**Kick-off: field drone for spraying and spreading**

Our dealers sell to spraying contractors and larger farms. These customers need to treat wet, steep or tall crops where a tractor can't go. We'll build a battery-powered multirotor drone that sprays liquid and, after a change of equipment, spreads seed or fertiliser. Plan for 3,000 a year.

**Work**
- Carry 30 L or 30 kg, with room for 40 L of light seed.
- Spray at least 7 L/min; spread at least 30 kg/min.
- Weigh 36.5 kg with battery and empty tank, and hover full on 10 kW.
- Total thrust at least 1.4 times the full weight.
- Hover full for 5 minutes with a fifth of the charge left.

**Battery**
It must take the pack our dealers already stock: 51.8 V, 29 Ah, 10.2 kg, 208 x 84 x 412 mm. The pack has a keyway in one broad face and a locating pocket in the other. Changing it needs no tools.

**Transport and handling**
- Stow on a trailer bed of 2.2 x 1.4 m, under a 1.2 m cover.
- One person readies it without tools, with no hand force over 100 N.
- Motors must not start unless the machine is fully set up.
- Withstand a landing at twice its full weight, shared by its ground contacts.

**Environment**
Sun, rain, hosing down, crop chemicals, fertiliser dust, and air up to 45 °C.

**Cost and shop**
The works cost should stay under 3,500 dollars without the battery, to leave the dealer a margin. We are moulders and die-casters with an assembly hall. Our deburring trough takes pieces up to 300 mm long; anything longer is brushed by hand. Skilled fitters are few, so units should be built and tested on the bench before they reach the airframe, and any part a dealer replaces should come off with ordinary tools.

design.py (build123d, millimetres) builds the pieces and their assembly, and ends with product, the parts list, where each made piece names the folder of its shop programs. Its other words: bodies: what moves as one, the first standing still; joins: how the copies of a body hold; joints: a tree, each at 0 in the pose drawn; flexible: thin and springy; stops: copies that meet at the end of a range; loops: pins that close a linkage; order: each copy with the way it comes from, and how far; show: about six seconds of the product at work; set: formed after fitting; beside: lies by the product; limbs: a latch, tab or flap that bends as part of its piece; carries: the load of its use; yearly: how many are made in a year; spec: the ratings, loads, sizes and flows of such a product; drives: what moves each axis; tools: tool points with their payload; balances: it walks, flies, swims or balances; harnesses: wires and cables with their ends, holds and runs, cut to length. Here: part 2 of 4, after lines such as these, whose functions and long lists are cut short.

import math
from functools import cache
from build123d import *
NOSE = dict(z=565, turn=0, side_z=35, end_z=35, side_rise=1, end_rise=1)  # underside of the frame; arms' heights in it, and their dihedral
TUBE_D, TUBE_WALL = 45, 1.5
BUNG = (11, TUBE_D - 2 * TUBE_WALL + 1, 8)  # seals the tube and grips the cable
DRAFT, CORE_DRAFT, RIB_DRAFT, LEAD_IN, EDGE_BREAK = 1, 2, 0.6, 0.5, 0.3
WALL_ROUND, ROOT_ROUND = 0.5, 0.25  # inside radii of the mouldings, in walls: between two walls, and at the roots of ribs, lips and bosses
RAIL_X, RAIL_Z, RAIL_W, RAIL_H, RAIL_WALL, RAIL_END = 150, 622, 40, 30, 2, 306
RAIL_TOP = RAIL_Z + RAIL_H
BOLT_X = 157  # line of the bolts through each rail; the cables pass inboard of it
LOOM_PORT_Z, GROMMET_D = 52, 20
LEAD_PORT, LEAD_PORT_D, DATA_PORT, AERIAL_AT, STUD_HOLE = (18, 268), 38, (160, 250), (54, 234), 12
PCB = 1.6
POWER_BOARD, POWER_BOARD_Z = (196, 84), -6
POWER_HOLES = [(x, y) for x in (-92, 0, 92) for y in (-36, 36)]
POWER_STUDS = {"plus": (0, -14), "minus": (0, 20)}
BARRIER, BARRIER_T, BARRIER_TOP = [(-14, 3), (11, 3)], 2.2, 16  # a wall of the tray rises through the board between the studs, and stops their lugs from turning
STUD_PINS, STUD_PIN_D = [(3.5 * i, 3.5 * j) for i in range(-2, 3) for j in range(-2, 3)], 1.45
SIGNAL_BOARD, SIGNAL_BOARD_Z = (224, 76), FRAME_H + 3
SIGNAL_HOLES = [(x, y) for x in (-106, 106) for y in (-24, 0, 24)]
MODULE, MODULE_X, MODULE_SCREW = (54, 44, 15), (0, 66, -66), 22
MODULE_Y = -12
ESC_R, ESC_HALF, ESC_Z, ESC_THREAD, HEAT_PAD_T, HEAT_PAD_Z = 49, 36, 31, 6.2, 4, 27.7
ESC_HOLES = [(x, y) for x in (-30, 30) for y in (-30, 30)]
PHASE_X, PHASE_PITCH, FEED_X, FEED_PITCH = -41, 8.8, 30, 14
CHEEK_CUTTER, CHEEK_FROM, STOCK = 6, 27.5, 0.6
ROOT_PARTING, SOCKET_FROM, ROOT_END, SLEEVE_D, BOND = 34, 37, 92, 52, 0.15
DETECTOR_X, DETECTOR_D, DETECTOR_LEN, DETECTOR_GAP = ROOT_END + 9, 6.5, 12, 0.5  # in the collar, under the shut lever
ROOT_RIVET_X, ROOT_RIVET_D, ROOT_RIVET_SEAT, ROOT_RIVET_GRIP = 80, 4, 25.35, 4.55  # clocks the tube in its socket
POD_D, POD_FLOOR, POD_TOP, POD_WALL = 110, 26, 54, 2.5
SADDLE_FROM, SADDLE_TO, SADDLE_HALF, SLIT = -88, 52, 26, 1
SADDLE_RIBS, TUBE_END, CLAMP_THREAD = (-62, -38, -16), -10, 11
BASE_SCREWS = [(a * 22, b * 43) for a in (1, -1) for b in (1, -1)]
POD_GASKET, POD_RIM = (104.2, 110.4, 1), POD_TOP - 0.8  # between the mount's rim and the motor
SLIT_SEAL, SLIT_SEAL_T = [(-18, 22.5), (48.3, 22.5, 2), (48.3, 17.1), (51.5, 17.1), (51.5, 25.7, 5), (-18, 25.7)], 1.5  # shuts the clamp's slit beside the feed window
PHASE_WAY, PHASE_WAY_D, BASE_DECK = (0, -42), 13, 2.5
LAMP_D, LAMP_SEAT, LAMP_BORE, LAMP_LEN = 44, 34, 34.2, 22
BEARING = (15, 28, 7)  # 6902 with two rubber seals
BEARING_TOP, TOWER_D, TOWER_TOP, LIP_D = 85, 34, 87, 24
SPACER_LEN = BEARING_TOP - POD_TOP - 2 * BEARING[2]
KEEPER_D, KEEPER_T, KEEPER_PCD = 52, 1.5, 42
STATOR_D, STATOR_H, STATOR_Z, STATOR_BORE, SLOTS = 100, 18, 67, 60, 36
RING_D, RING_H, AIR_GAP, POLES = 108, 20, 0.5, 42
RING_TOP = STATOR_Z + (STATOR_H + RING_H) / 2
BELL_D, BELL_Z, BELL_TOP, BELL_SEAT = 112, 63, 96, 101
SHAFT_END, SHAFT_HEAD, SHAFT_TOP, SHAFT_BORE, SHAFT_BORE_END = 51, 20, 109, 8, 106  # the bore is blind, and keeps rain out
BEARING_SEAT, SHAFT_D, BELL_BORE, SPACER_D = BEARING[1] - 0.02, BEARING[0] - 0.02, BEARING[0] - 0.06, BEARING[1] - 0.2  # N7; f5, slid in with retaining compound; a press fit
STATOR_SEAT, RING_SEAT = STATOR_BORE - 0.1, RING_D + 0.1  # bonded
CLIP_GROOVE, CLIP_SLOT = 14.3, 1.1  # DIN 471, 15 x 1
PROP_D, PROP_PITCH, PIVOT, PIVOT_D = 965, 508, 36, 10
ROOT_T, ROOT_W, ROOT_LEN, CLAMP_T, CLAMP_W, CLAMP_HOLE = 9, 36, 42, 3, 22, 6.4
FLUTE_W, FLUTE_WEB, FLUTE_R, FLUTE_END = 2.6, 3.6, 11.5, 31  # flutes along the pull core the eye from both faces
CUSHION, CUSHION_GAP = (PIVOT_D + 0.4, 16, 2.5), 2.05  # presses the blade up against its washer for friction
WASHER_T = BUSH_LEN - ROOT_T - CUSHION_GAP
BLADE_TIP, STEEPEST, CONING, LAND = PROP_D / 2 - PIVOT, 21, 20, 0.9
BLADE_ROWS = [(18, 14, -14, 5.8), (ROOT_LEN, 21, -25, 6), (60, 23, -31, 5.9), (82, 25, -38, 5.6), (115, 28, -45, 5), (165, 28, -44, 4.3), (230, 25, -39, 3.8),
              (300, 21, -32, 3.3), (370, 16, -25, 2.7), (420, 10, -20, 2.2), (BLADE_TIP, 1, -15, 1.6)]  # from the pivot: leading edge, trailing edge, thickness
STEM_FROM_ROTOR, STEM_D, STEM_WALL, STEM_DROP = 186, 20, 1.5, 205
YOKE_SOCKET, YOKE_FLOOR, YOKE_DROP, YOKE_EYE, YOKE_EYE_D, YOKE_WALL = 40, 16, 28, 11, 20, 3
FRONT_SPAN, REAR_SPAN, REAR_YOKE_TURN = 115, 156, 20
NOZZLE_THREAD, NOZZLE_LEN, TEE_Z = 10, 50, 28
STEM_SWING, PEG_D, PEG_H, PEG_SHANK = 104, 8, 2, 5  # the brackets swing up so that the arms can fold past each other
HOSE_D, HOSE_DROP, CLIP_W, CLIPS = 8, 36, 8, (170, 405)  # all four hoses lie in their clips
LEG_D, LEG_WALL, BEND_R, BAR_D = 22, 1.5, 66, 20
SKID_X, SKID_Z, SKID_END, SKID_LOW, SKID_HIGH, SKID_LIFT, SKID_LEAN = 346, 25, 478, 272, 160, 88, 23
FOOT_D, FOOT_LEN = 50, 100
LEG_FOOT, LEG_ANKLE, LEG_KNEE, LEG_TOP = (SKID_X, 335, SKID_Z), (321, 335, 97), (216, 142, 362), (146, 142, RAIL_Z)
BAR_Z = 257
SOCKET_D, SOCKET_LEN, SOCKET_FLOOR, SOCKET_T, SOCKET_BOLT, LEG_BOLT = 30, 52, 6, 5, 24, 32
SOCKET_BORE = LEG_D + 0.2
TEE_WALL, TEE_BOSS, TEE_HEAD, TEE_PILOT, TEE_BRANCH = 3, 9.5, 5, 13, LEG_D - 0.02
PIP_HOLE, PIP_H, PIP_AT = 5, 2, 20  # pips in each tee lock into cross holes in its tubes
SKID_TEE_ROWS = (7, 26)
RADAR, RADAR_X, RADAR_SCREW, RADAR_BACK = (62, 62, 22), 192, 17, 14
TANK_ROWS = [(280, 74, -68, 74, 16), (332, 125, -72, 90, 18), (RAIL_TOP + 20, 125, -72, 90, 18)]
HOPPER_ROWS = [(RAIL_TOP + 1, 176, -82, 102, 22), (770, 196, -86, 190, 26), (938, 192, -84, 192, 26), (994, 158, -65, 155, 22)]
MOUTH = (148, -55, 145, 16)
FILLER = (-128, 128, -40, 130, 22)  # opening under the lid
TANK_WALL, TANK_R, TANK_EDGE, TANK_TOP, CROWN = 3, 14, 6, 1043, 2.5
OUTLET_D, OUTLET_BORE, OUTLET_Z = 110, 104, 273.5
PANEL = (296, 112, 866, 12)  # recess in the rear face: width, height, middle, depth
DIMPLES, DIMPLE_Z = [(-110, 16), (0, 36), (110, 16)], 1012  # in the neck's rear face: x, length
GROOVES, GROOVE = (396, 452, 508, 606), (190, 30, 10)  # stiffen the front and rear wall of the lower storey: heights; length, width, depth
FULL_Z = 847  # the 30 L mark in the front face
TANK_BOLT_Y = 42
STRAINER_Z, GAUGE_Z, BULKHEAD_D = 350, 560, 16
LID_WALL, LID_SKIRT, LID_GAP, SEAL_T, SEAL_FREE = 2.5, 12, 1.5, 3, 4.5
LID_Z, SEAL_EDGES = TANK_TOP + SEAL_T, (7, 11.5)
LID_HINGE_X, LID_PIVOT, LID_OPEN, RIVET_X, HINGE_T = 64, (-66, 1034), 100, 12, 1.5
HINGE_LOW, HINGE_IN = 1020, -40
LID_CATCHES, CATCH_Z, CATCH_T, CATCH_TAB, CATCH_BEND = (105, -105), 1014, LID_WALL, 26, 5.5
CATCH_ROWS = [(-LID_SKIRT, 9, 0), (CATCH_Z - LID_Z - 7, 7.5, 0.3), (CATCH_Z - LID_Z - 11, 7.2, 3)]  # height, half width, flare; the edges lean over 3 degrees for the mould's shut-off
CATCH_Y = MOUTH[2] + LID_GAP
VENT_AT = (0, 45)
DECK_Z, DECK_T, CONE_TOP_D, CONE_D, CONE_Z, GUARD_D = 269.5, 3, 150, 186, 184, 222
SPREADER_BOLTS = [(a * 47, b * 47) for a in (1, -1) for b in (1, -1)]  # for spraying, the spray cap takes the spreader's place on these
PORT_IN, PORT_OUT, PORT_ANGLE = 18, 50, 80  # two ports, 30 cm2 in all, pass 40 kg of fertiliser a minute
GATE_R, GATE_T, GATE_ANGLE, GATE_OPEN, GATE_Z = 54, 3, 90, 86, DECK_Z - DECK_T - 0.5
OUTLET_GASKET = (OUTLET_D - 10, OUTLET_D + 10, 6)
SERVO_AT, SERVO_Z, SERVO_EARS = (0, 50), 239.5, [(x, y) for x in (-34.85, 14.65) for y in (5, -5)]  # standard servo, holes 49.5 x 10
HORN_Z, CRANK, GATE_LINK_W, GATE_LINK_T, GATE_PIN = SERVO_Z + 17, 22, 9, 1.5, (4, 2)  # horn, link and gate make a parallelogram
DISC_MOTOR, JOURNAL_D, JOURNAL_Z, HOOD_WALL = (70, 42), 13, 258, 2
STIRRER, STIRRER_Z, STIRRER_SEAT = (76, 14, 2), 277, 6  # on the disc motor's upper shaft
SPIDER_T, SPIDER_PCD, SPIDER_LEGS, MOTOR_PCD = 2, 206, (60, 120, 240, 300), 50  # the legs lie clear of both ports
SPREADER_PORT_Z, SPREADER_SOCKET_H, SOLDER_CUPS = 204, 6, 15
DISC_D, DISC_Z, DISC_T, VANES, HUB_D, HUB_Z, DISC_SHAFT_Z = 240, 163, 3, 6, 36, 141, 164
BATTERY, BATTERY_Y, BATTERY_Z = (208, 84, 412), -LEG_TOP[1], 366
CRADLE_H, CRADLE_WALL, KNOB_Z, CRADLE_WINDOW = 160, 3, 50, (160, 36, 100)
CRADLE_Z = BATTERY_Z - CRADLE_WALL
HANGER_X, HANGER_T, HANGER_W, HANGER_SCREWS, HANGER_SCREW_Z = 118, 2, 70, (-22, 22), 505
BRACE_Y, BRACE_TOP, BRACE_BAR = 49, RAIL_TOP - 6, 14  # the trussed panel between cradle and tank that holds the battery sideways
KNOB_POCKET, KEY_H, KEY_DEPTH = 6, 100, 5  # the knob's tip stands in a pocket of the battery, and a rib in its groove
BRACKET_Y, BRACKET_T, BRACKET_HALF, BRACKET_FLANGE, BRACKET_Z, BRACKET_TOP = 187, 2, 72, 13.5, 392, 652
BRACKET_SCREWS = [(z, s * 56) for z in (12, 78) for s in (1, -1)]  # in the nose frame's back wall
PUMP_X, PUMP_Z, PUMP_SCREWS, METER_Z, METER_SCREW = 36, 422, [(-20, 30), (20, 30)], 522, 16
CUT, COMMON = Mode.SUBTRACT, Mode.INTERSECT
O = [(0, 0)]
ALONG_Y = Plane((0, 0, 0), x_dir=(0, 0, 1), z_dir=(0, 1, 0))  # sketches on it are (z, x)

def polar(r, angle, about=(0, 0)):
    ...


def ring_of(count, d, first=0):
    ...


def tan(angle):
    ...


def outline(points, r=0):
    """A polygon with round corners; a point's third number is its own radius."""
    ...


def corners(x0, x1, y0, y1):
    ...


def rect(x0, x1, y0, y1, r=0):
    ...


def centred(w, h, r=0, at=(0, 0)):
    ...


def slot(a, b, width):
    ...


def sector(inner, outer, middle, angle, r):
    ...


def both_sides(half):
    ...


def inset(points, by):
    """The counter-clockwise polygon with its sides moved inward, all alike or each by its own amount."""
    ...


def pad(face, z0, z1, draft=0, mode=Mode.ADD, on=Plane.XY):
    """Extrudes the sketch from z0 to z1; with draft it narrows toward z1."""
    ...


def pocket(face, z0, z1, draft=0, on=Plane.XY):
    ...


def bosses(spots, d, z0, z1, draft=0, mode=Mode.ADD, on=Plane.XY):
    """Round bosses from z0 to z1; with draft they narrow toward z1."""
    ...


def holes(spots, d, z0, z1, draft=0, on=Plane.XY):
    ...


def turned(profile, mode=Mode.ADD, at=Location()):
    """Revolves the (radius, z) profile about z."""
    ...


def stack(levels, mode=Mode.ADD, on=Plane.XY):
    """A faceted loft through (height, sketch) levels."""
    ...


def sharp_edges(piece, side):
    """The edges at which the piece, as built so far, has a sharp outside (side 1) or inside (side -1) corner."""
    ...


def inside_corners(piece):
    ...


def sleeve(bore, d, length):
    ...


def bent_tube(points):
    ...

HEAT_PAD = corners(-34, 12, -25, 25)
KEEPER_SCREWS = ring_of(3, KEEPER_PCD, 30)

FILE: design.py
@cache
def base_casting():
    deck, seat, rim = POD_TOP + BASE_DECK, STATOR_BORE / 2, POD_D / 2 - 0.5
    with BuildPart() as base:
        turned([(BEARING[1] / 2 - 0.4, POD_TOP), (rim, POD_TOP), (rim - 0.3, BELL_Z - 1.5), (rim - 2, BELL_Z - 1.5), (rim - 2.3, deck, 0.8), (seat + 2.3, deck, 0.8), (seat + 2, STATOR_Z + STOCK),
                (seat + 0.8, STATOR_Z + STOCK), (seat + 0.4, STATOR_Z + STATOR_H), (seat - 2, STATOR_Z + STATOR_H), (seat - 2.8, deck, 0.8), (TOWER_D / 2 + 0.3, deck, 0.8), (TOWER_D / 2 - 0.5, TOWER_TOP),
                (LIP_D / 2, TOWER_TOP), (LIP_D / 2 + 0.1, BEARING_TOP - STOCK), (BEARING[1] / 2 - 1.2, BEARING_TOP - STOCK)])
        for k in range(6):  # spokes
            pad(Rot(Z=60 * k) * rect(TOWER_D / 2 - 1.5, seat - 1, -1.4, 1.4), deck, BEARING_TOP - 4, 1.2)
            for inner, outer, half in ((seat - 4, seat + 4, 1.5), (rim - 4, rim + 2, 4)):  # drains through the stator's seat and the rim
                stack([(z, Rot(Z=60 * k + 30) * rect(inner, outer, -half - ease, half + ease)) for z, ease in ((deck, 0), (TOWER_TOP, 0.9))], CUT)
        bosses(KEEPER_SCREWS, 8.5, deck - 1, POD_TOP + 7, CORE_DRAFT)
        bosses(BASE_SCREWS, 9, deck - 1, BELL_Z - 1.5, CORE_DRAFT)
        holes([PHASE_WAY], PHASE_WAY_D, POD_TOP, deck, -3)
    return base.part


def make_motor_base():
    seat, bore, top = STATOR_SEAT / 2, BEARING_SEAT / 2, STATOR_Z + STATOR_H
    with BuildPart() as base:
        add(base_casting())
        turned([(seat, STATOR_Z), (seat + 5, STATOR_Z), (seat + 5, top), (seat - LEAD_IN, top), (seat, top - LEAD_IN)], CUT)
        turned([(0, POD_TOP), (bore + LEAD_IN, POD_TOP), (bore, POD_TOP + LEAD_IN), (bore, BEARING_TOP), (0, BEARING_TOP)], CUT)  # 28 N7 for both 6902 bearings
        holes(BASE_SCREWS, 4, POD_TOP, BELL_Z)
        holes(KEEPER_SCREWS, 3, POD_TOP, POD_TOP + 7)
    return base.part


PIVOTS = [(PIVOT, 0), (-PIVOT, 0)]


@cache
def bell_casting():
    r, seat, under = BELL_D / 2, RING_D / 2, BELL_TOP - 2.2
    with BuildPart() as bell:
        turned([(seat - 0.3, BELL_Z), (r, BELL_Z), (r - 0.5, under - 2, 3), (r - 5, BELL_TOP, 3), (12.2, BELL_TOP, 0.8), (12, BELL_SEAT), (6.6, BELL_SEAT), (7.1, BEARING_TOP), (9.5, BEARING_TOP),
                (9.7, TOWER_TOP + 1), (11.7, TOWER_TOP + 1), (12, under, 0.8), (r - 6, under, 2), (seat - 1.6, under - 3, 2), (seat - 1.5, RING_TOP - STOCK), (seat - 0.8, RING_TOP - STOCK)])
        bosses(PIVOTS, 17, BELL_TOP, BELL_SEAT, CORE_DRAFT)
        bosses(PIVOTS, 13, under, BELL_SEAT - 10.5, CORE_DRAFT)
        for s in (1, -1):
            pad(rect(s * 8, s * (PIVOT - 3), -7.5, 7.5), BELL_TOP, BELL_SEAT - 0.5, CORE_DRAFT)  # bears the blade's pull
            for middle in (50, 90, 130):  # cooling vents
                pocket(sector(24, 44, s * middle, 24, 3), under - 0.5, BELL_TOP + 0.5, 3)
        holes(PIVOTS, 4.6, BELL_SEAT - 10.5, BELL_SEAT, CORE_DRAFT)
    return bell.part


def make_motor_bell():
    seat = RING_SEAT / 2
    with BuildPart() as bell:
        add(bell_casting())
        turned([(seat - 5, BELL_Z), (seat + LEAD_IN, BELL_Z), (seat, BELL_Z + LEAD_IN), (seat, RING_TOP), (seat - 5, RING_TOP)], CUT)
        holes(O, BELL_BORE, BEARING_TOP, BELL_SEAT)
        holes(PIVOTS, 6, BELL_SEAT, RING_TOP)
    return bell.part


def make_motor_shaft():
    r, head, groove = SHAFT_D / 2, SHAFT_HEAD / 2, CLIP_GROOVE / 2
    with BuildPart() as shaft:  # ground 15 f5
        turned([(SHAFT_BORE / 2, SHAFT_END), (r - LEAD_IN, SHAFT_END), (r, SHAFT_END + LEAD_IN), (r, POD_TOP - CLIP_SLOT), (groove, POD_TOP - CLIP_SLOT), (groove, POD_TOP), (r, POD_TOP),
                (r, BELL_SEAT - CLIP_SLOT), (groove, BELL_SEAT - CLIP_SLOT), (groove, BELL_SEAT), (head, BELL_SEAT), (head, SHAFT_TOP), (0, SHAFT_TOP),
                (0, SHAFT_BORE_END), (SHAFT_BORE / 2, SHAFT_BORE_END - SHAFT_BORE / 2 * tan(20))])
    return shaft.part


def make_bearing_spacer():
    return sleeve(LIP_D, SPACER_D, SPACER_LEN)


def make_bearing_keeper():
    with BuildPart() as keeper:
        add(sleeve(LIP_D, KEEPER_D, KEEPER_T))
        holes(KEEPER_SCREWS, 3.4, 0, KEEPER_T)
    return keeper.part


def make_lamp_lens():
    r, seat = LAMP_D / 2, LAMP_SEAT / 2
    with BuildPart() as lens:
        turned([(seat - 2, -5), (seat - 0.1, -5), (seat, 0), (r, 0), (r - 0.1, 2.2), (seat + 0.5, 2.6, 1), (seat - 1.5, LAMP_LEN, 11), (0, LAMP_LEN), (0, LAMP_LEN - 2), (seat - 3.5, LAMP_LEN - 2, 9), (seat - 2.1, 0)])
    return lens.part


def make_cable_bung():
    return sleeve(*BUNG)


def make_pod_gasket():
    return sleeve(*POD_GASKET)  # squeezed by a fifth


def make_slit_seal():
    with BuildPart() as seal:
        pad(outline(SLIT_SEAL), 0, SLIT_SEAL_T)  # squeezed by a third
    return seal.part


def make_heat_pad():
    with BuildPart() as heat_pad:
        pad(outline(HEAT_PAD, 3), 0, HEAT_PAD_T)  # squeezed by 0.7
    return heat_pad.part


# ======== Propeller
def chord_line(x):
    """Height and slope of the chord at x from the pivot: the pitch's own angle outboard, easing to flat at the root."""
    ease = min(max((x - BLADE_ROWS[1][0]) / (BLADE_ROWS[4][0] - BLADE_ROWS[1][0]), 0), 1)
    slope = min(PROP_PITCH / (2 * math.pi * (x + PIVOT)), tan(STEEPEST)) * ease * ease * (3 - 2 * ease)
    return CONING * (max(x - BLADE_ROWS[1][0], 0) / (BLADE_TIP - BLADE_ROWS[1][0])) ** 1.5 + 6 * slope, slope


def aerofoil(x, lead, trail, thick, hand):
    rise, slope = chord_line(x)
    shape = [(0, 0), (0.06, 0.55), (0.3, 1), (0.65, 0.66), (1, 0)]  # along the chord, share of the thickness

    def point(u, share, side):
        y = lead + u * (trail - lead)
        return x, hand * y, rise + slope * y + side * (LAND + share * (thick - LAND)) / 2 + 0.4 * slope * (lead - trail) * u * (1 - u)

    back, face = ([point(u, share, side) for u, share in shape] for side in (1, -1))
    steps = [math.sqrt(u) for u, _ in shape]
    return Face(Wire([Edge.make_spline(back, parameters=steps), Edge.make_line(back[-1], face[-1]), Edge.make_spline(face, parameters=steps), Edge.make_line(face[0], back[0])]))


def flutes(width):
    """A hairpin round the eye, and three straight flutes between its legs."""
    with BuildSketch() as hairpin:
        with BuildLine() as path:
            bow = CenterArc((0, 0), FLUTE_R, 90, 180)
            for end in (bow @ 0, bow @ 1):
                Line(end, end + Vector(FLUTE_END, 0))
        SlotArc(path.wire(), width)
    return [hairpin.face(), *(slot((FLUTE_R - 2.5 - 2.5 * abs(k), k * FLUTE_R / 2), (FLUTE_END, k * FLUTE_R / 2), width) for k in (-1, 0, 1))]


def blade(hand):
    half, top = ROOT_W / 2, ROOT_T / 2
    with BuildPart() as part:
        eye = outline([(-half, -half, half - 0.5), (ROOT_LEN - 12, -half, 12), (ROOT_LEN, 10 - half, 4), (ROOT_LEN, half - 10, 4), (ROOT_LEN - 12, half, 12), (-half, half, half - 0.5)])
        for s in (1, -1):
            pad(eye, 0, s * top, CORE_DRAFT)
            pocket(outline([(half, s * top), (ROOT_LEN, s * top), (ROOT_LEN, s * top / 2)]), -ROOT_W, ROOT_W, on=Plane.XZ)  # the eye runs out into the aerofoil without a step
        loft([aerofoil(*row, hand) for row in BLADE_ROWS])
        holes(O, PIVOT_D + 0.2, -ROOT_T, ROOT_T)
        for s in (1, -1):
            for narrow, wide in zip(flutes(FLUTE_W), flutes(FLUTE_W + 0.4)):
                stack([(s * FLUTE_WEB / 2, narrow), (s * top, wide)], CUT)
    return part.part


def make_blade_ccw():
    return blade(1)


def make_blade_cw():
    return blade(-1)


def make_blade_clamp():
    with BuildPart() as clamp:
        pad(slot(*PIVOTS, CLAMP_W), 0, CLAMP_T)
        holes(PIVOTS + O, CLAMP_HOLE, 0, CLAMP_T)
    return clamp.part


def make_blade_cushion():
    return sleeve(*CUSHION)


def make_blade_washer():
    return sleeve(PIVOT_D + 0.3, CLAMP_W, WASHER_T)


# ======== Tube clamps and spray brackets
def tee_screws(main, branch, angle, rows=(7,)):
    """The pairs of screws beside the branch of a tee whose main tube lies along x."""
    return [((main / 2 + row) / tan(angle) + s * (branch / 2 + 7) / math.sin(math.radians(angle)), main / 2 + row) for row in rows for s in (1, -1)]


def pip(spot, tube):
    bosses([spot], PIP_HOLE - 0.15, tube / 2 + 0.5, tube / 2 - PIP_H, DRAFT)


def tee_half(main, branch, angle, pilots, rows=(7,)):
    """Half of a split tee; pilots says which screws of a pair bite in this half."""
    spots, reach = tee_screws(main, branch, angle, rows), main / 2 + 32
    along, out = Plane.YZ, Plane(Rot(Z=angle) * Plane.YZ.location)
    ends = (spots[1][0] - 6, spots[0][0] + 6)
    with BuildPart() as half:
        turned([(0, ends[0] - 0.6), (main / 2 + TEE_WALL, ends[0]), (main / 2 + TEE_WALL, ends[1]), (0, ends[1] + 0.6)], at=along.location)
        bosses(O, branch + 2 * TEE_WALL, 0, reach + 2, on=out)
        pad(outline([(ends[0] + 0.5, -main), (ends[1] - 0.5, -main), (ends[1] - 0.5, spots[0][1] + 6), polar(branch, angle - 90, polar(reach, angle)), polar(branch, angle + 90, polar(reach, angle)),
                     (ends[0] + 0.5, spots[0][1] + 6)], 2), SLIT / 2, main, DRAFT, COMMON)
        for spot, pilot in zip(spots, pilots * len(rows)):
            pad(slot(spot, (spot[0] / 3, spot[1] - 9), TEE_BOSS), SLIT / 2, TEE_HEAD, DRAFT)
            if pilot:
                bosses([spot], TEE_BOSS - 0.6, TEE_HEAD, TEE_PILOT, DRAFT)
                holes([spot], 3.3, 0, main, -RIB_DRAFT)
            else:
                holes([spot], 4.5, 0, TEE_HEAD, -DRAFT)
                holes([spot], 8.4, TEE_HEAD, main, -DRAFT)
        holes(O, main, -main * 2, main * 2, on=along)
        holes(O, branch, 0, reach + 3, on=out)
        pip(polar(main / 2 + PIP_AT, angle), branch)
    return half.part


def make_stem_clamp():
    high, reach = polar(PEG_D / 2, 90 + STEM_SWING / 2, polar(TUBE_D / 2 + PEG_H, STEM_SWING / 2))
    with BuildPart() as clamp:
        add(tee_half(TUBE_D, STEM_D, 90, (False, True)))
        pocket(centred(PEG_D - 0.2, 2 * (reach - high * tan(DRAFT))), 0, TUBE_D, -DRAFT)  # slot for the peg on the arm
    return clamp.part


def make_skid_tee():
    with BuildPart() as tee:
        add(tee_half(LEG_D, TEE_BRANCH, 90, (False, True), SKID_TEE_ROWS))
        pip((0, 0), LEG_D)
    return tee.part


SHIN = (Vector(LEG_KNEE) - Vector(LEG_ANKLE)).normalized()
BAR_AT = Vector(LEG_ANKLE) + SHIN * ((BAR_Z - LEG_ANKLE[2]) / SHIN.Z)
BAR_ANGLE = SHIN.get_angle(Vector(-1, 0, 0))
BAR_HALF = round(BAR_AT.X) - 16
BAR_PIPS = [BAR_HALF + s * (BAR_AT.X - LEG_D / 2 - PIP_AT) for s in (1, -1)]
STEM_LEN = STEM_DROP - YOKE_FLOOR - TUBE_D / 2 - 0.5
STEM_PIP = STEM_LEN + 0.5 - PIP_AT
STEM_HEADINGS = (0, 180 - REAR_YOKE_TURN, 180 + REAR_YOKE_TURN)  # the yoke's screw has a hole for the front arms and one for each rear arm


def make_bar_tee():
    return tee_half(LEG_D, BAR_D, 180 - BAR_ANGLE, (True, True))


def make_bar_tee_cap():
    return tee_half(LEG_D, BAR_D, BAR_ANGLE, (False, False))


def make_nozzle_stem():
    with BuildPart() as stem:
        add(sleeve(STEM_D - 2 * STEM_WALL, STEM_D, STEM_LEN))
        holes([(STEM_PIP, 0)], PIP_HOLE, -STEM_D, STEM_D, on=ALONG_Y)
        for heading in STEM_HEADINGS:
            holes([(TEE_Z - YOKE_FLOOR, 0)], 3.4, 0, STEM_D, on=ALONG_Y.rotated((0, 0, heading)))
    return stem.part


def yoke_underside(span):
    """The line along which a yoke's mould parts."""
    return [(-span - 40, -YOKE_DROP), (12 - span, -YOKE_DROP), (-15, 0), (15, 0), (span - 12, -YOKE_DROP), (span + 40, -YOKE_DROP)]


def yoke_moulding(span):
    def arch(half, low, top):
        return outline([(-half - 0.8, low - 6), (half + 0.8, low - 6), (half, top, half - 1.5), (-half, top, half - 1.5)])

    eyes, floor = [(span, 0), (-span, 0)], YOKE_FLOOR - 1.1  # the stem bottoms on the round of the socket's floor
    on_eye = lambda edge: abs(math.hypot(abs(edge.center().X) - span, edge.center().Y) - YOKE_EYE_D / 2) < 0.2
    with BuildPart() as yoke:
        for s in (1, -1):
            stack([(0, arch(10, 3, 23)), (s * (span - 4), arch(7.5, -YOKE_DROP, YOKE_EYE - YOKE_DROP - 2))], on=Plane.YZ)
        bosses(O, STEM_D + 7.6, -2, YOKE_SOCKET, DRAFT)
        bosses(eyes, YOKE_EYE_D, -YOKE_DROP, YOKE_EYE - YOKE_DROP, DRAFT)
        for s in (1, -1):
            with BuildPart(mode=CUT):
                stack([(0, arch(10 - YOKE_WALL, 1, 23 - YOKE_WALL)), (s * (span - 4), arch(7.5 - YOKE_WALL, -YOKE_DROP - 2, YOKE_EYE - YOKE_DROP - 2 - YOKE_WALL))], on=Plane.YZ)
                pad(rect(s * 12.5, s * (span - 8.5), -20, 20), -YOKE_DROP - 10, YOKE_SOCKET, DRAFT, COMMON)
        pocket(outline(yoke_underside(span) + [(span + 40, -80), (-span - 40, -80)]), -30, 30, on=Plane.XZ)
        holes(O, STEM_D, 0, floor - YOKE_WALL, DRAFT)
        holes(O, STEM_D + 0.1, floor, YOKE_SOCKET, -RIB_DRAFT)
        fillet(inside_corners(yoke).filter_by(on_eye, reverse=True), WALL_ROUND * YOKE_WALL)
        holes(eyes, NOZZLE_THREAD + 0.4, -YOKE_DROP, 0, -DRAFT)
    return yoke.part


def yoke(span):
    with BuildPart() as part:
        add(yoke_moulding(span))
        holes([(TEE_Z, 0)], 3.4, -STEM_D, STEM_D, on=ALONG_Y)
    return part.part


def make_front_yoke():
    return yoke(FRONT_SPAN)


def make_rear_yoke():
    return yoke(REAR_SPAN)


def make_hose_clip():
    with BuildPart() as clip:
        with BuildSketch():
            Circle(TUBE_D / 2 + 1.8)
            with Locations((0, -HOSE_DROP)):
                Circle(HOSE_D / 2 + 2)
                Rectangle(4, HOSE_DROP / 2, align=(Align.CENTER, Align.MIN))
                Circle(HOSE_D / 2, mode=CUT)
            Circle(TUBE_D / 2 - 0.6, mode=CUT)  # stretched over the arm
        extrude(amount=CLIP_W / 2, both=True)
    return clip.part


# ======== Landing gear
THIGH = (Vector(LEG_KNEE) - Vector(LEG_TOP)).normalized()
HEEL = (Vector(LEG_ANKLE) - Vector(LEG_FOOT)).normalized()
SPLAY = THIGH.get_angle(Vector(0, 0, -1))
SKID_PATH = [(0, -SKID_END, 0), (0, -SKID_LOW, 0), (0, -SKID_HIGH, SKID_LIFT), (0, SKID_HIGH, SKID_LIFT), (0, SKID_LOW, 0), (0, SKID_END, 0)]
LEG_PIN, LEG_PIP = Vector(LEG_TOP) + THIGH * LEG_BOLT, Vector(LEG_FOOT) + HEEL * (LEG_D / 2 + PIP_AT)
LEG_PIP_WAY = Vector(0, 1, 0).cross(HEEL)
SKID_PIP_WAY = LEG_PIP_WAY.rotate(Axis.Y, SKID_LEAN)


def leg_path(hand):
    points = [Vector(LEG_TOP) + THIGH * SOCKET_FLOOR, Vector(LEG_KNEE), Vector(LEG_ANKLE), Vector(LEG_FOOT) + HEEL * (LEG_D / 2)]
    return [(p.X, hand * p.Y, p.Z) for p in points]


def leg(hand):
    with BuildPart() as part:
        add(bent_tube(leg_path(hand)))
        holes([(LEG_PIN.Z, LEG_PIN.X)], 4.2, hand * LEG_PIN.Y - LEG_D, hand * LEG_PIN.Y + LEG_D, on=ALONG_Y)
        holes(O, PIP_HOLE, -LEG_D, LEG_D, on=Plane((LEG_PIP.X, hand * LEG_PIP.Y, LEG_PIP.Z), z_dir=LEG_PIP_WAY))
    return part.part


def make_leg_a():
    return leg(1)


def make_leg_b():
    return leg(-1)


def make_skid():
    with BuildPart() as skid:
        add(bent_tube(SKID_PATH))
        for s in (1, -1):
            holes(O, PIP_HOLE, -LEG_D, LEG_D, on=Plane((0, s * LEG_FOOT[1], 0), z_dir=SKID_PIP_WAY))
    return skid.part


def make_crossbar():
    with BuildPart() as bar:
        add(sleeve(BAR_D - 2 * LEG_WALL, BAR_D, 2 * BAR_HALF))
        holes([(0, z) for z in BAR_PIPS], PIP_HOLE, -BAR_D, BAR_D, on=Plane.YZ)
    return bar.part


def make_foot():
    r, bore = FOOT_D / 2, LEG_D / 2 - 0.2
    with BuildPart() as foot:
        turned([(bore, 0), (r, 0, 7), (r, FOOT_LEN, 7), (bore + 4, FOOT_LEN), (bore, FOOT_LEN - 4)])
    return foot.part


SOCKET_FACE = Plane(Rot(Y=SPLAY))  # the face under the rail; the leg leaves along -z
SOCKET_HOLES = [(BOLT_X - LEG_TOP[0], s * SOCKET_BOLT) for s in (1, -1)]


@cache
def socket_casting():
    with BuildPart() as socket:
        pad(rect(-17, 22, -SOCKET_BOLT - 9, SOCKET_BOLT + 9, 6), 8, -16, CORE_DRAFT)
        pocket(centred(200, 200), -SOCKET_T, -60, on=SOCKET_FACE)
        bosses(O, SOCKET_D, 6, -SOCKET_LEN, DRAFT)
        pad(centred(9, SOCKET_D + 3, 2), 6, -LEG_BOLT - 8, DRAFT)  # pads for the cross bolt
        pocket(centred(200, 200), 0, 60, on=SOCKET_FACE)
        holes(O, LEG_D - 0.5, -SOCKET_LEN, -SOCKET_FLOOR - STOCK, 1.3)
    return socket.part


SOCKET_FLATS = [((-10, s * (SOCKET_D + CHEEK_CUTTER) / 2), (10, s * (SOCKET_D + CHEEK_CUTTER) / 2)) for s in (1, -1)]


def make_leg_socket():
    r = SOCKET_BORE / 2
    with BuildPart() as socket:
        add(socket_casting())
        turned([(0, -SOCKET_FLOOR), (r, -SOCKET_FLOOR), (r, LEAD_IN - SOCKET_LEN), (r + LEAD_IN, -SOCKET_LEN), (0, -SOCKET_LEN)], CUT)
        for a, b in SOCKET_FLATS:
            pocket(slot(a, b, CHEEK_CUTTER), -SOCKET_LEN, 5 - LEG_BOLT)
        holes([(-LEG_BOLT, 0)], 4.2, -SOCKET_D, SOCKET_D, on=ALONG_Y)
        holes(SOCKET_HOLES, 5.5, 1, -SOCKET_T - 1, on=SOCKET_FACE)
    return socket.part


def make_radar_clamp():
    lugs = [(0, s * RADAR_SCREW) for s in (1, -1)]
    with BuildPart() as clamp:
        bosses(O, BAR_D + 2 * TEE_WALL, -20, 20, on=Plane.YZ)
        pad(centred(30, 50), 0, BAR_D, DRAFT, COMMON)
        pad(slot(*lugs, 14), 0, 4, DRAFT)
        holes(O, BAR_D, -20, 20, on=Plane.YZ)
        holes(lugs, 4.5, 0, 4, -DRAFT)
    return clamp.part


# ======== Tank and lid
def tank_corners(half, rear, front, bevel):
    """Chamfered outline, crowned at the sides where the mould parts."""
    return both_sides([(half - CROWN - bevel, rear), (half - CROWN, rear + bevel), (half, 0), (half - CROWN, front - bevel), (half - CROWN - bevel, front)])


def tank_outline(row, by):
    return [p if k in (2, 7) else (*p, TANK_R - by) for k, p in enumerate(inset(tank_corners(*row), by))]


def tank_plan(row, by=0):
    return outline(tank_outline(row, by))


def storey_levels(rows, by):
    """Sections of a storey, moved so that its sloping walls too lie that far inside."""
    toward = lambda a, b: [u + (v - u) * 0.7 * by / abs(b[0] - a[0]) for u, v in zip(a[1:], b[1:])]
    knees = [(z + way * by / 3, row) for (z, *row), way in zip(rows[1:-1], (1, -1))]
    return [(z, tank_plan(row, by)) for z, row in [(rows[0][0] + by, toward(*rows[:2])), *knees, (rows[-1][0] - by, toward(*rows[:-3:-1]))]]


def dent(x, wall, z, length, wide, deep, by):
    """A groove with sloping sides in the front or rear wall at y = wall."""
    out, ease = math.copysign(1, wall), 0.75
    levels = [(1, ease + by / 2), (-deep, by / 2 - ease * deep)]
    stack([(wall + out * (y - by), centred(wide + 2 * grow, length + 2 * grow, 0.4 * wide + grow, (z, x))) for y, grow in levels], CUT, ALONG_Y)


def tank_body(by):
    """The tank's outside, or with by = the wall its inside."""
    w, h, middle, depth = PANEL
    rear = HOPPER_ROWS[2][2]
    with BuildPart() as body:
        for rows, ends in ((TANK_ROWS, [0]), (HOPPER_ROWS, [0, -1]), ([(HOPPER_ROWS[-1][0] - 20, *MOUTH), (TANK_TOP, *MOUTH)], [-1])):
            with BuildPart() as storey:
                stack(storey_levels(rows, by))
                for end in ends:
                    fillet(storey.edges().group_by(Axis.Z)[end], TANK_EDGE - by)
        bosses(O, OUTLET_D - 2 * by, TANK_ROWS[0][0] + 10, OUTLET_Z + by)
        stack([(rear - 4 + by, centred(h + 8 + by, w + 8 + by, 22, (middle, 0))), (rear + depth + by, centred(h - 2 * depth + by, w - 2 * depth + by, 12, (middle, 0)))], CUT, ALONG_Y)
        flute = [(rear - 4 + by, 92 + 1.4 * by, 44 + 1.8 * by, 6 + 1.2 * by), (MOUTH[1] - 7 + by / 2, 73 + 1.7 * by, 31 + 2 * by, 6 + 1.3 * by), (MOUTH[1] - 5 + by, 69 + 0.8 * by, 27 + 0.8 * by, 4 + 0.7 * by)]
        for s in (1, -1):  # flutes in the shoulder under the hinges
            stack([(y, centred(high, wide, r, (980, s * LID_HINGE_X))) for y, high, wide, r in flute], CUT, ALONG_Y)
        for z in GROOVES:
            for wall in TANK_ROWS[1][2:4]:
                dent(0, wall, z, *GROOVE, by)
        for x, length in DIMPLES:
            dent(x, MOUTH[1], DIMPLE_Z, length, 10, 2, by)
        dent(0, HOPPER_ROWS[1][3] + 1, FULL_Z, 120, 8, 2, by)
    return body.part


TANK_NUTS = [(s * BOLT_X, t * TANK_BOLT_Y) for s in (1, -1) for t in (1, -1)]
HINGE_RIVETS = [s * LID_HINGE_X + t * RIVET_X for s in (1, -1) for t in (1, -1)]
TANK_FRONT = TANK_ROWS[1][3]


def make_tank():
    with BuildPart() as tank:
        add(tank_body(0))
        add(tank_body(TANK_WALL), mode=CUT)
        for z, row, s, land in ((HOPPER_ROWS[0][0], TANK_ROWS[-1][1:], 1, 0.4), (HOPPER_ROWS[-1][0], MOUTH, -1, 0.1)):  # the melt rounds the inner edges
            stack([(z + s * rise, tank_plan(row, by)) for rise, by in ((land, TANK_WALL + 0.2), (TANK_WALL + 0.2, land))], CUT)
        holes(O, OUTLET_D - 1.5, TANK_ROWS[0][0] + TANK_WALL, TANK_ROWS[0][0], 45)
        pocket(rect(*FILLER), TANK_TOP, TANK_TOP - TANK_WALL)
        holes(O, OUTLET_BORE, OUTLET_Z, OUTLET_Z + TANK_WALL)
        for spots, z in ((TANK_NUTS, HOPPER_ROWS[0][0]), (SPREADER_BOLTS, TANK_ROWS[0][0])):
            holes(spots, 7, z - 1, z + TANK_WALL + 1)
        holes([(STRAINER_Z, 0), (GAUGE_Z, 0)], BULKHEAD_D + 0.5, TANK_FRONT + 1, TANK_FRONT - 6, on=ALONG_Y)
        holes([(HINGE_LOW, x) for x in HINGE_RIVETS], 3.1, MOUTH[1] - 1, MOUTH[1] + 6, on=ALONG_Y)
        holes([(CATCH_Z, x) for x in LID_CATCHES], 7, MOUTH[2] + 1, MOUTH[2] - 6, on=ALONG_Y)
    return tank.part


@cache
def lid_moulding():
    with BuildPart() as lid:
        stack([(-LID_SKIRT, tank_plan(MOUTH, -LID_GAP - LID_WALL)), (LID_WALL, tank_plan(MOUTH, 0.3 - LID_GAP - LID_WALL))])
        fillet(lid.edges().group_by(Axis.Z)[-1], 3)
        stack([(-LID_SKIRT, tank_plan(MOUTH, -LID_GAP)), (0, tank_plan(MOUTH, 0.3 - LID_GAP))], CUT)
        fillet(inside_corners(lid).group_by(Axis.Z)[-1], WALL_ROUND * LID_WALL)
        for x in LID_CATCHES:  # each catch flares for a lead-in, and ends in a lift tab
            stack([(z, rect(x - half, x + half, CATCH_Y + flare, CATCH_Y + flare + CATCH_T)) for z, half, flare in CATCH_ROWS])
            z, half, flare = CATCH_ROWS[-1]
            stack([(z - drop, rect(x - half + drop / 20, x + half - drop / 20, CATCH_Y + flare + drop, CATCH_Y + CATCH_TAB - drop / 20)) for drop in (0, CATCH_T)])
        holes([VENT_AT], STUD_HOLE, 0, LID_WALL)
        with BuildPart():  # a deep lip inside the filler, and ribs, keep the lid flat on its seal
            for by, way, mode in ((5, 1, Mode.ADD), (7.2, -1, CUT)):
                stack([(-deep, outline(inset(corners(*FILLER[:4]), by + way * deep * tan(DRAFT)), FILLER[4] - by)) for deep in (0, 14)], mode)
        fillet(inside_corners(lid).group_by(Axis.Z)[-1], ROOT_ROUND * LID_WALL)
        for x in (-100, -34, 34, 100):
            pad(rect(x - 0.8, x + 0.8, FILLER[2] + 6, FILLER[3] - 6), 0, -7, DRAFT)
        holes([(x, HINGE_IN) for x in HINGE_RIVETS], 3.1, 0, LID_WALL)
    return lid.part


def make_lid():
    with BuildPart() as lid:
        add(lid_moulding())
        holes([(CATCH_Z - LID_Z + 0.5, x) for x in LID_CATCHES], 8, MOUTH[2], MOUTH[2] + 10, on=ALONG_Y)
    return lid.part


def make_lid_seal():
    with BuildPart() as seal:
        pad(tank_plan(MOUTH, SEAL_EDGES[0]), 0, SEAL_FREE)  # squeezed by a third
        pocket(tank_plan(MOUTH, SEAL_EDGES[1]), 0, SEAL_FREE)
    return seal.part

# ======== Spreader
SPIDER_SCREWS, MOTOR_SCREWS = [polar(SPIDER_PCD / 2, a) for a in SPIDER_LEGS], ring_of(4, MOTOR_PCD)
HOOD_SCREWS = [polar(47.5, SPIDER_LEGS[0]), *(polar(41.5, a) for a in SPIDER_LEGS[2:])]
GATE_CRANK = polar(CRANK, -GATE_OPEN / 2)
CONE_SLOPE = (CONE_D - CONE_TOP_D) / 2 / (DECK_Z - DECK_T - CONE_Z)
SPREADER_PORT = Plane((0, CONE_TOP_D / 2 + CONE_SLOPE * (DECK_Z - SPREADER_PORT_Z), SPREADER_PORT_Z), x_dir=(1, 0, 0), z_dir=(0, 1, CONE_SLOPE))


def outlet_posts():
    """Stand on the tank's rivet nuts, and set the gasket's squeeze."""
    bosses(SPREADER_BOLTS, 11, DECK_Z - 1, TANK_ROWS[0][0] - 1, DRAFT)
    holes(SPREADER_BOLTS, 5.5, DECK_Z - DECK_T, TANK_ROWS[0][0], -DRAFT)


@cache
def spreader_moulding():
    top, low, under = CONE_TOP_D / 2, CONE_D / 2, DECK_Z - DECK_T
    with BuildPart() as housing:
        turned([(0, DECK_Z), (top, DECK_Z, 5), (low, CONE_Z + DECK_T, 2), (GUARD_D / 2 - 0.1, CONE_Z + DECK_T), (GUARD_D / 2, CONE_Z), (low - 2.4, CONE_Z), (top - 2.4, under, 2), (0, under)])
        outlet_posts()
        bosses(SPIDER_SCREWS, 8, CONE_Z + DECK_T, CONE_Z + 10, DRAFT)
        holes(SPIDER_SCREWS, 2.7, CONE_Z, CONE_Z + 10, -RIB_DRAFT)
        holes(O, 9.5, DECK_Z, under, DRAFT)
        for middle in (0, 180):
            pocket(sector(PORT_IN, PORT_OUT, middle, PORT_ANGLE, 3), DECK_Z, under, DRAFT)
    return housing.part


def make_spreader_housing():
    with BuildPart() as housing:
        add(spreader_moulding())
        holes(O, STUD_HOLE + 0.5, 1, -5, on=SPREADER_PORT)
    return housing.part


def make_spray_cap():
    """Shuts the tank's outlet for spraying"""
    r, under = CONE_TOP_D / 2, DECK_Z - DECK_T
    with BuildPart() as cap:
        turned([(0, DECK_Z), (r - 0.2, DECK_Z, 1.5), (r, under - 8), (r - 2.2, under - 8), (r - 2.4, under, 1), (0, under)])
        outlet_posts()
        for heading in (45, 135):
            pad(Rot(Z=heading) * centred(OUTLET_D + 10, 2), under, under - 7, DRAFT)
    return cap.part


def make_outlet_gasket():
    return sleeve(*OUTLET_GASKET)  # the tank's outlet squeezes it by a third


@cache
def hood_moulding():
    """Sheds the granules past the motor; its neck is the gate's journal, and its tower the servo's seat."""
    r, eaves, neck = DISC_MOTOR[0] / 2 + 1, CONE_Z + DISC_MOTOR[1] + 1, JOURNAL_D / 2
    tower = lambda by: rect(by - 41, 21 - by, 24 + by, SERVO_AT[1] + 14 - by, 5 - by)
    ears = [(x, y + SERVO_AT[1]) for x, y in SERVO_EARS]
    with BuildPart() as hood:
        turned([(0, CONE_Z), (r + HOOD_WALL + 0.7, CONE_Z), (r + HOOD_WALL, eaves + 1, 3), (neck + 2.5, JOURNAL_Z), (neck, JOURNAL_Z), (neck - 0.08, GATE_Z), (0, GATE_Z)])
        pad(tower(0), CONE_Z, SERVO_Z, DRAFT)
        fillet(inside_corners(hood).filter_by_position(Axis.Z, CONE_Z, SERVO_Z - 1), WALL_ROUND * HOOD_WALL)
        bosses(HOOD_SCREWS, 7, CONE_Z, CONE_Z + 9, DRAFT)
        with BuildPart(mode=CUT):
            turned([(0, CONE_Z), (r + 0.7, CONE_Z), (r, eaves, 1), (neck - 1.9, JOURNAL_Z), (neck - 2, GATE_Z), (0, GATE_Z)])
            with BuildPart() as room:
                pad(tower(HOOD_WALL), CONE_Z, SERVO_Z - 2.5, DRAFT)
                fillet(room.edges().group_by(Axis.Z)[-1], WALL_ROUND * HOOD_WALL)
            holes(ears, 7.6, SERVO_Z - 2.5, SERVO_Z - 8, DRAFT)
        pocket(centred(40.9, 20.5, 1, (-10.1, SERVO_AT[1])), SERVO_Z - 2.5, SERVO_Z)
        holes(ears, 2.7, SERVO_Z, SERVO_Z - 8, -RIB_DRAFT)
        holes(HOOD_SCREWS, 2.4, CONE_Z, CONE_Z + 9, -RIB_DRAFT)
    return hood.part


def make_motor_hood():
    with BuildPart() as hood:
        add(hood_moulding())
        holes([(SPREADER_PORT_Z - 4, 0)], 10, SERVO_AT[1], SERVO_AT[1] + 20, on=ALONG_Y)  # way for the leads
    return hood.part


@cache
def gate_moulding():
    under = GATE_Z - GATE_T
    with BuildPart() as gate:
        for middle in (0, 180):
            pad(sector(JOURNAL_D / 2 + 1, GATE_R, middle, GATE_ANGLE, 1), under, GATE_Z, DRAFT)
        for spot, d, low in (((0, 0), JOURNAL_D + 5, JOURNAL_Z), (GATE_CRANK, 7.4, HORN_Z + GATE_PIN[1])):
            for z in (GATE_Z, low):
                bosses([spot], d, under, z, DRAFT)
        for z in (GATE_Z, JOURNAL_Z):
            holes(O, JOURNAL_D + 0.3, under, z, -RIB_DRAFT)
            holes([GATE_CRANK], 2.2, under, z, -RIB_DRAFT)
    return gate.part


def make_gate():
    with BuildPart() as gate:
        add(gate_moulding())
        holes([GATE_CRANK], 3, HORN_Z, GATE_Z)
    return gate.part


def make_gate_link():
    with BuildPart() as link:
        pad(slot((0, 0), SERVO_AT, GATE_LINK_W), 0, GATE_LINK_T)
        holes([(0, 0), SERVO_AT], GATE_PIN[0] + 0.2, 0, GATE_LINK_T)
    return link.part


def make_motor_spider():
    with BuildPart() as spider:
        with BuildSketch():
            Circle(DISC_MOTOR[0] / 2 - 2)
            add([slot((0, 0), spot, 12) for spot in SPIDER_SCREWS])
        extrude(amount=SPIDER_T)
        for spots, d in ((SPIDER_SCREWS, 3.9), (HOOD_SCREWS, 3.2), (MOTOR_SCREWS, 4.5), (O, 30.2)):
            holes(spots, d, 0, SPIDER_T)
    return spider.part


def make_stirrer():
    length, wide, thick = STIRRER
    with BuildPart() as stirrer:
        pad(outline([(length / 2, 3), (0, wide / 2, 20), (-length / 2, 3), (-length / 2, -3), (0, -wide / 2, 20), (length / 2, -3)], 2), 0, thick)
        pocket(d_shaft(STIRRER_SEAT + 0.2), 0, thick)
    return stirrer.part


def d_shaft(d):
    with BuildSketch() as flat:
        Circle(d / 2)
        with Locations((d - 1, 0)):
            Rectangle(d, d, mode=CUT)
    return flat.face()


def make_spreader_disc():
    top, hub = DISC_Z + DISC_T, HUB_D / 2
    with BuildPart() as disc:
        turned([(0, top + 11), (7.3, top + 11), (7.5, top), (DISC_D / 2 - 0.1, top), (DISC_D / 2, DISC_Z), (hub, DISC_Z), (hub - 0.4, HUB_Z), (hub - 2.4, HUB_Z), (hub - 2.8, DISC_Z),
                (6.1, DISC_Z), (6, DISC_SHAFT_Z - 3), (0, DISC_SHAFT_Z - 3)])
        for k in range(VANES):
            pad(Rot(Z=360 * k / VANES) * rect(6, DISC_D / 2 - 4, -1.1, 1.1), top, top + 6, DRAFT)
            pad(Rot(Z=360 * k / VANES) * rect(6, hub, -1.2, 1.2), top, top + 10.5, DRAFT)
        pocket(d_shaft(8.1), DISC_SHAFT_Z, top + 11)
        holes(O, 4.4, DISC_SHAFT_Z, DISC_SHAFT_Z - 3)
    return disc.part


# ======== Battery cradle and pump bracket
CRADLE_IN = (BATTERY[0] + 1, BATTERY[1] + 1)
CRADLE_SCREW_Z = HANGER_SCREW_Z - CRADLE_Z
KNOB_FACE = CRADLE_IN[1] / 2 + 10


def make_battery_cradle():
    grow = 2 * CRADLE_H * tan(RIB_DRAFT)
    plan = lambda by: centred(CRADLE_IN[0] + grow + 2 * by, CRADLE_IN[1] + grow + 2 * by, 6 + by)
    w, h, z = CRADLE_WINDOW
    with BuildPart() as cradle:
        pad(plan(CRADLE_WALL), CRADLE_H, 0, RIB_DRAFT)
        fillet(cradle.edges().group_by(Axis.Z)[0], 3)
        bosses([(KNOB_Z, 0)], 16, -CRADLE_IN[1] / 2, -KNOB_FACE, DRAFT, on=ALONG_Y)
        for s in (1, -1):
            spots = [(y, CRADLE_SCREW_Z) for y in HANGER_SCREWS]
            bosses(spots, 10, s * CRADLE_IN[0] / 2, s * HANGER_X, DRAFT, on=Plane.YZ)
            holes(spots, 3.5, s * HANGER_X, s * CRADLE_IN[0] / 2, RIB_DRAFT, Plane.YZ)
        pocket(plan(0), CRADLE_H, CRADLE_WALL, RIB_DRAFT)
        fillet(inside_corners(cradle), WALL_ROUND * CRADLE_WALL)
        pad(rect(-1.8, 1.8, CRADLE_IN[1] / 2 - KEY_DEPTH, CRADLE_IN[1] / 2 + 2.6), CRADLE_WALL, KEY_H, RIB_DRAFT)  # bars a battery that is turned round
        fillet(inside_corners(cradle).filter_by_position(Axis.Z, 0, KEY_H - 1), ROOT_ROUND * CRADLE_WALL)
        pocket(centred(h, w, 14, (z, 0)), -KNOB_FACE, -30, CORE_DRAFT, ALONG_Y)  # cooling window
        for vent in (14, CRADLE_H - 22):  # vent slots
            pocket(centred(6, 44, 2.5, (vent, 0)), -KNOB_FACE, -30, CORE_DRAFT, ALONG_Y)
        holes([(KNOB_Z, 0)], 9, -KNOB_FACE, -30, on=ALONG_Y)  # for the M8 insert
    return cradle.part


def channel_section(half, deep, t):
    """A sheet bent square twice with an inner radius of t: its back lies on y = 0, its legs run along +y."""
    side = [(half - t, t, t), (half - t, deep, 0), (half, deep, 0), (half, 0, 2 * t)]
    return outline(side + [(-x, y, r) for x, y, r in side[::-1]])


HANGER_LOW, HANGER_TOP, HANGER_OUT = HANGER_SCREW_Z - 12, RAIL_TOP + HANGER_T, RAIL_X + RAIL_W / 2
HANGER_WINDOWS = [(34, 54, 558), (34, 24, 607)]  # width, height, middle; a hose is tied to the bar between them


def brace_windows():
    x, low, high = HANGER_X - BRACE_BAR / 2, HANGER_LOW + BRACE_BAR / 2, BRACE_TOP - BRACE_BAR / 2
    return [outline(inset(triangle, BRACE_BAR / 2), 6) for triangle in ([(0, low), (x, high), (-x, high)], [(0, low), (x, low), (x, high)], [(-x, low), (0, low), (-x, high)])]


def make_battery_hanger():
    t, x = HANGER_T, HANGER_X + HANGER_T
    with BuildPart() as hanger:
        pad(Pos(0, BRACE_Y + t) * Rot(Z=180) * channel_section(x, BRACE_Y + t + HANGER_W / 2, t), HANGER_LOW, BRACE_TOP)
        for s in (1, -1):
            ear = [(HANGER_X, BRACE_TOP, 0), (x, BRACE_TOP, 0), (x, RAIL_TOP, t), (HANGER_OUT, RAIL_TOP, 0), (HANGER_OUT, HANGER_TOP, 0), (HANGER_X, HANGER_TOP, 2 * t)]
            pad(outline([(s * u, z, r) for u, z, r in ear]), -HANGER_W / 2, HANGER_W / 2, on=Plane.XZ)
        for w, h, z in HANGER_WINDOWS:
            pocket(centred(w, h, 10, (0, z)), -x, x, on=Plane.YZ)
        for window in brace_windows():
            pocket(window, -BRACE_Y, -BRACE_Y - t, on=Plane.XZ)
        chamfer(sharp_edges(hanger, 1).filter_by(lambda edge: edge.length > t + 0.1), EDGE_BREAK)  # the hand meets these at each battery change
        holes([(s * BOLT_X, y) for s in (1, -1) for y in (SOCKET_BOLT, -SOCKET_BOLT)], 5.5, RAIL_TOP, HANGER_TOP)
        holes([(y, HANGER_SCREW_Z) for y in HANGER_SCREWS], 4.5, -x, x, on=Plane.YZ)
    return hanger.part


BRACKET_HOLES = [([(s * PUMP_X + x, PUMP_Z + z) for s in (1, -1) for x, z in PUMP_SCREWS] + [(s * METER_SCREW, METER_Z) for s in (1, -1)], 4.5),
                 ([(x, NOSE["z"] + z) for z, x in BRACKET_SCREWS], 4.5), ([(s * PUMP_X, z) for s in (1, -1) for z in (PUMP_Z, METER_Z)], 20), ([(0, NOSE["z"] + LOOM_PORT_Z)], 44)]


def make_pump_bracket():
    """A channel with its back toward the tank."""
    with BuildPart() as bracket:
        pad(channel_section(BRACKET_HALF, BRACKET_FLANGE, BRACKET_T), BRACKET_Z, BRACKET_TOP)
        for spots, d in BRACKET_HOLES:
            holes(spots, d, 0, -BRACKET_T, on=Plane.XZ)
    return bracket.part


# ======== Boards
def make_speed_controller():
    with BuildPart() as board:
        with BuildSketch():
            Circle(ESC_R)
            Rectangle(2 * ESC_R + 2, 2 * ESC_HALF, mode=COMMON)
        extrude(amount=PCB)
        holes(ESC_HOLES, 3.2, 0, PCB)
        holes([(FEED_X, s * FEED_PITCH / 2) for s in (1, -1)], 4.4, 0, PCB)
        holes([(PHASE_X, k * PHASE_PITCH) for k in (-1, 0, 1)], 3, 0, PCB)
    return board.part


def make_power_board():
    with BuildPart() as board:
        pad(centred(*POWER_BOARD, 4), 0, PCB)
        holes(POWER_HOLES, 3.2, 0, PCB)
        holes([(x + u, y + v) for x, y in POWER_STUDS.values() for u, v in STUD_PINS], STUD_PIN_D, 0, PCB)
        pocket(slot(*BARRIER, BARRIER_T + 0.8), 0, PCB)
    return board.part


MODULE_HOLES = [(x + s * MODULE_SCREW, MODULE_Y) for x in MODULE_X for s in (1, -1)]


def make_signal_board():
    with BuildPart() as board:
        pad(centred(*SIGNAL_BOARD, 4), 0, PCB)
        holes(SIGNAL_HOLES + MODULE_HOLES, 3.2, 0, PCB)
    return board.part


# ======== Standard parts; screws in metal threads go in with medium threadlocker
CAP_HEADS = {3: (5.5, 2.5), 4: (7, 3), 5: (8.5, 4), 6: (10, 5)}  # head, key
PAN_HEADS = {2.9: (5.5, 2.4), 3.5: (6.6, 2.9), 4.2: (8, 3.5)}
NUTS = {4: (7, 3.2, 5), 5: (8, 4.7, 6.2), 8: (13, 6.8, 9.2), 10: (16, 5, 0), 12: (18, 6, 0), 16: (24, 8, 0)}  # across flats, hexagon, over the nylon ring


def hexagon(across):
    return outline(ring_of(6, across / math.cos(math.pi / 6)))


def make_cap_screw(d, length):
    head, key = CAP_HEADS[d]
    with BuildPart() as screw:
        turned([(0, -length), (0.38 * d, -length), (d / 2, 0.12 * d - length), (d / 2, 0), (head / 2, 0), (head / 2, 0.9 * d), (0.45 * head, d), (0, d)])
        pocket(hexagon(key), d, 0.45 * d)
    return screw.part


def make_tapping_screw(d, length):
    head, high = PAN_HEADS[d]
    with BuildPart() as screw:
        turned([(0, -length), (0.1 * d, -length), (d / 2, 0.8 * d - length), (d / 2, 0), (head / 2, 0), (head / 2, 0.55 * high), (0.32 * head, high), (0, high)])
        pocket(hexagon(0.7 * d), high, 0.4 * high)
    return screw.part


def make_set_screw(d, length):
    with BuildPart() as screw:
        turned([(0, -length), (0.4 * d, -length), (d / 2, 0.1 * d - length), (d / 2, 0), (0, 0)])
        pocket(hexagon(d / 2), 0, -0.65 * d)
    return screw.part


def make_shoulder_screw(d, length, thread, thread_length, head, high):
    with BuildPart() as screw:
        bosses(O, head, 0, high)
        bosses(O, d - 0.04, 0, -length)
        bosses(O, thread, -length, -length - thread_length)
        pocket(hexagon(d / 2), high, 2)
    return screw.part


def make_nut(d):
    across, high, ring = NUTS[d]
    with BuildPart() as nut:
        pad(hexagon(across), 0, high)
        if ring:
            bosses(O, across - 0.5, high, ring, 18)
        holes(O, d, 0, 10)
    return nut.part


def make_dowel(d, length):
    with BuildPart() as pin:
        bosses(O, d, 0, length)
        chamfer(pin.edges().filter_by(GeomType.CIRCLE), LEAD_IN)
    return pin.part


def make_rivet(grip):
    with BuildPart() as rivet:
        turned([(0, -grip - 1.8), (2.65, -grip - 1.8, 1.7), (2.65, -grip), (1.5, -grip), (1.5, 0), (2.65, 0), (2.65, 1.8, 1.7), (0, 1.8)])
    return rivet.part


def make_rivet_nut():
    with BuildPart() as nut:
        turned([(2.8, 1), (5, 1), (5, 0), (3.5, 0), (3.5, -17), (0, -17), (0, -15), (2.5, -15), (2.5, -6.5), (2.8, -6.5)])  # drawn without the collar that setting raises
    return nut.part


def make_grommet(hole, panel, bore, spots=O):
    r = hole / 2
    with BuildPart() as grommet:
        turned([(0, 2), (r + 2.5, 2, 1), (r + 2.5, 0), (r, 0), (r, -panel), (1.1 * r, -panel), (1.1 * r, -panel - 2, 1), (0, -panel - 2)])
        if bore:
            holes(spots, bore, 2, -panel - 2)
    return grommet.part


def make_insert():
    with BuildPart() as insert:
        turned(corners(4, 4.5, -8, 0))
    return insert.part


def peg_heading(side):
    return side * (90 - STEM_SWING / 2) - 90


def make_arm_tube(arm, side=0):
    """Its y points up. Holes for the root's rivet, the detector, the motor mount's pip and, on a spray arm, the peg."""
    latch = 90 + 90 * side
    drilled = [(ROOT_RIVET_X, latch, ROOT_RIVET_D + 0.1), (DETECTOR_X, latch, DETECTOR_D + 0.1), (arm + SADDLE_RIBS[1], 90, PIP_HOLE), (arm - STEM_FROM_ROTOR, peg_heading(side), PEG_SHANK + 0.1)]
    with BuildPart() as tube:
        add(sleeve(TUBE_D - 2 * TUBE_WALL, TUBE_D, arm + TUBE_END - SOCKET_FROM))
        for x, heading, d in drilled if side else drilled[:-1]:
            holes([(0, x - SOCKET_FROM)], d, 0, TUBE_D, on=Plane.YZ.rotated((0, 0, heading)))
    return tube.part


def make_blind_rivet(grip):
    r = ROOT_RIVET_D / 2
    with BuildPart() as rivet:
        turned([(0, -grip - 3), (r + 0.9, -grip - 3, 1.4), (r + 0.9, -grip), (r, -grip), (r, 0), (2 * r, 0), (2 * r, 0.4), (r, 1.3), (0, 1.3)])
    return rivet.part


def make_stem_peg():
    with BuildPart() as peg:
        bosses(O, PEG_D, 0, PEG_H)
        bosses(O, PEG_SHANK, 0, -3)
    return peg.part


def make_circlip():
    r = CLIP_GROOVE / 2
    with BuildPart() as clip:
        bosses([(0, 0.4)], 2 * r + 3.5, 0, 1)
        pad(rect(-5, 5, -r - 3, -r + 2, 1.5), 0, 1)
        holes(O, CLIP_GROOVE, 0, 1)
        pocket(rect(-1.65, 1.65, -2 * r, 0), 0, 1)
        holes([(s * 3.35, -r - 1.3) for s in (1, -1)], 1.7, 0, 1)
    return clip.part


# ======== Units as sold
def make_stator():
    r = STATOR_D / 2
    with BuildPart() as stator:
        with BuildSketch():
            Circle(r)
            Circle(STATOR_BORE / 2, mode=CUT)
            with PolarLocations(r, SLOTS, 180 / SLOTS):
                Rectangle(4, 2, mode=CUT)
        extrude(amount=STATOR_H)
        turned([(r - 16, -4, 2), (r - 2.5, -4, 2), (r - 2.5, STATOR_H + 4, 2), (r - 16, STATOR_H + 4, 2)])  # resin-coated windings
    return stator.part


def make_magnet_ring():
    r = STATOR_D / 2 + AIR_GAP
    with BuildPart() as ring:
        with BuildSketch():
            Circle(RING_D / 2)
            Circle(r, mode=CUT)
            with PolarLocations(r, POLES):
                Rectangle(4, 1.4, mode=CUT)
        extrude(amount=RING_H)
    return ring.part


def make_lamp_led():
    with BuildPart() as led:
        bosses(O, LAMP_SEAT - 4.3, -2, 0)
        bosses(ring_of(3, 14), 6, 0, 3, 15)
    return led.part


def make_detector():
    with BuildPart() as detector:
        bosses(O, DETECTOR_D, 0, -DETECTOR_LEN)
    return detector.part


def make_nozzle_body():
    with BuildPart() as body:
        turned([(0, 19), (NOZZLE_THREAD / 2, 19), (NOZZLE_THREAD / 2, 0), (9, 0), (9, -6), (7.5, -8), (7.5, -22), (11, -26), (11, -42), (8, -45), (8, -NOZZLE_LEN - 10), (0, -NOZZLE_LEN - 10)])
        turned([(0, 0), (10, 0), (10, 14), (13.5, 14), (13.5, 26, 2), (7, 28), (7, 32), (0, 32)], at=Pos(0, 0, -34) * Rot(Y=90))  # diaphragm valve against drips
        holes(O, 4, 19, -NOZZLE_LEN - 10)
    return body.part


def make_nozzle_cap():
    with BuildPart() as cap:
        turned([(8, 0), (12, 0), (12, -15, 3), (6, -19), (4, -25, 1), (0.5, -25), (0.5, -21), (2, -19), (2, -10), (8, -10)])
        for s in (1, -1):
            pad(rect(s * 10, s * 16, -2, 2, 1), -1, -14)
    return cap.part


TEE_Y, TEE_RUN, TEE_TOP = 13.4, (19, 13), 35
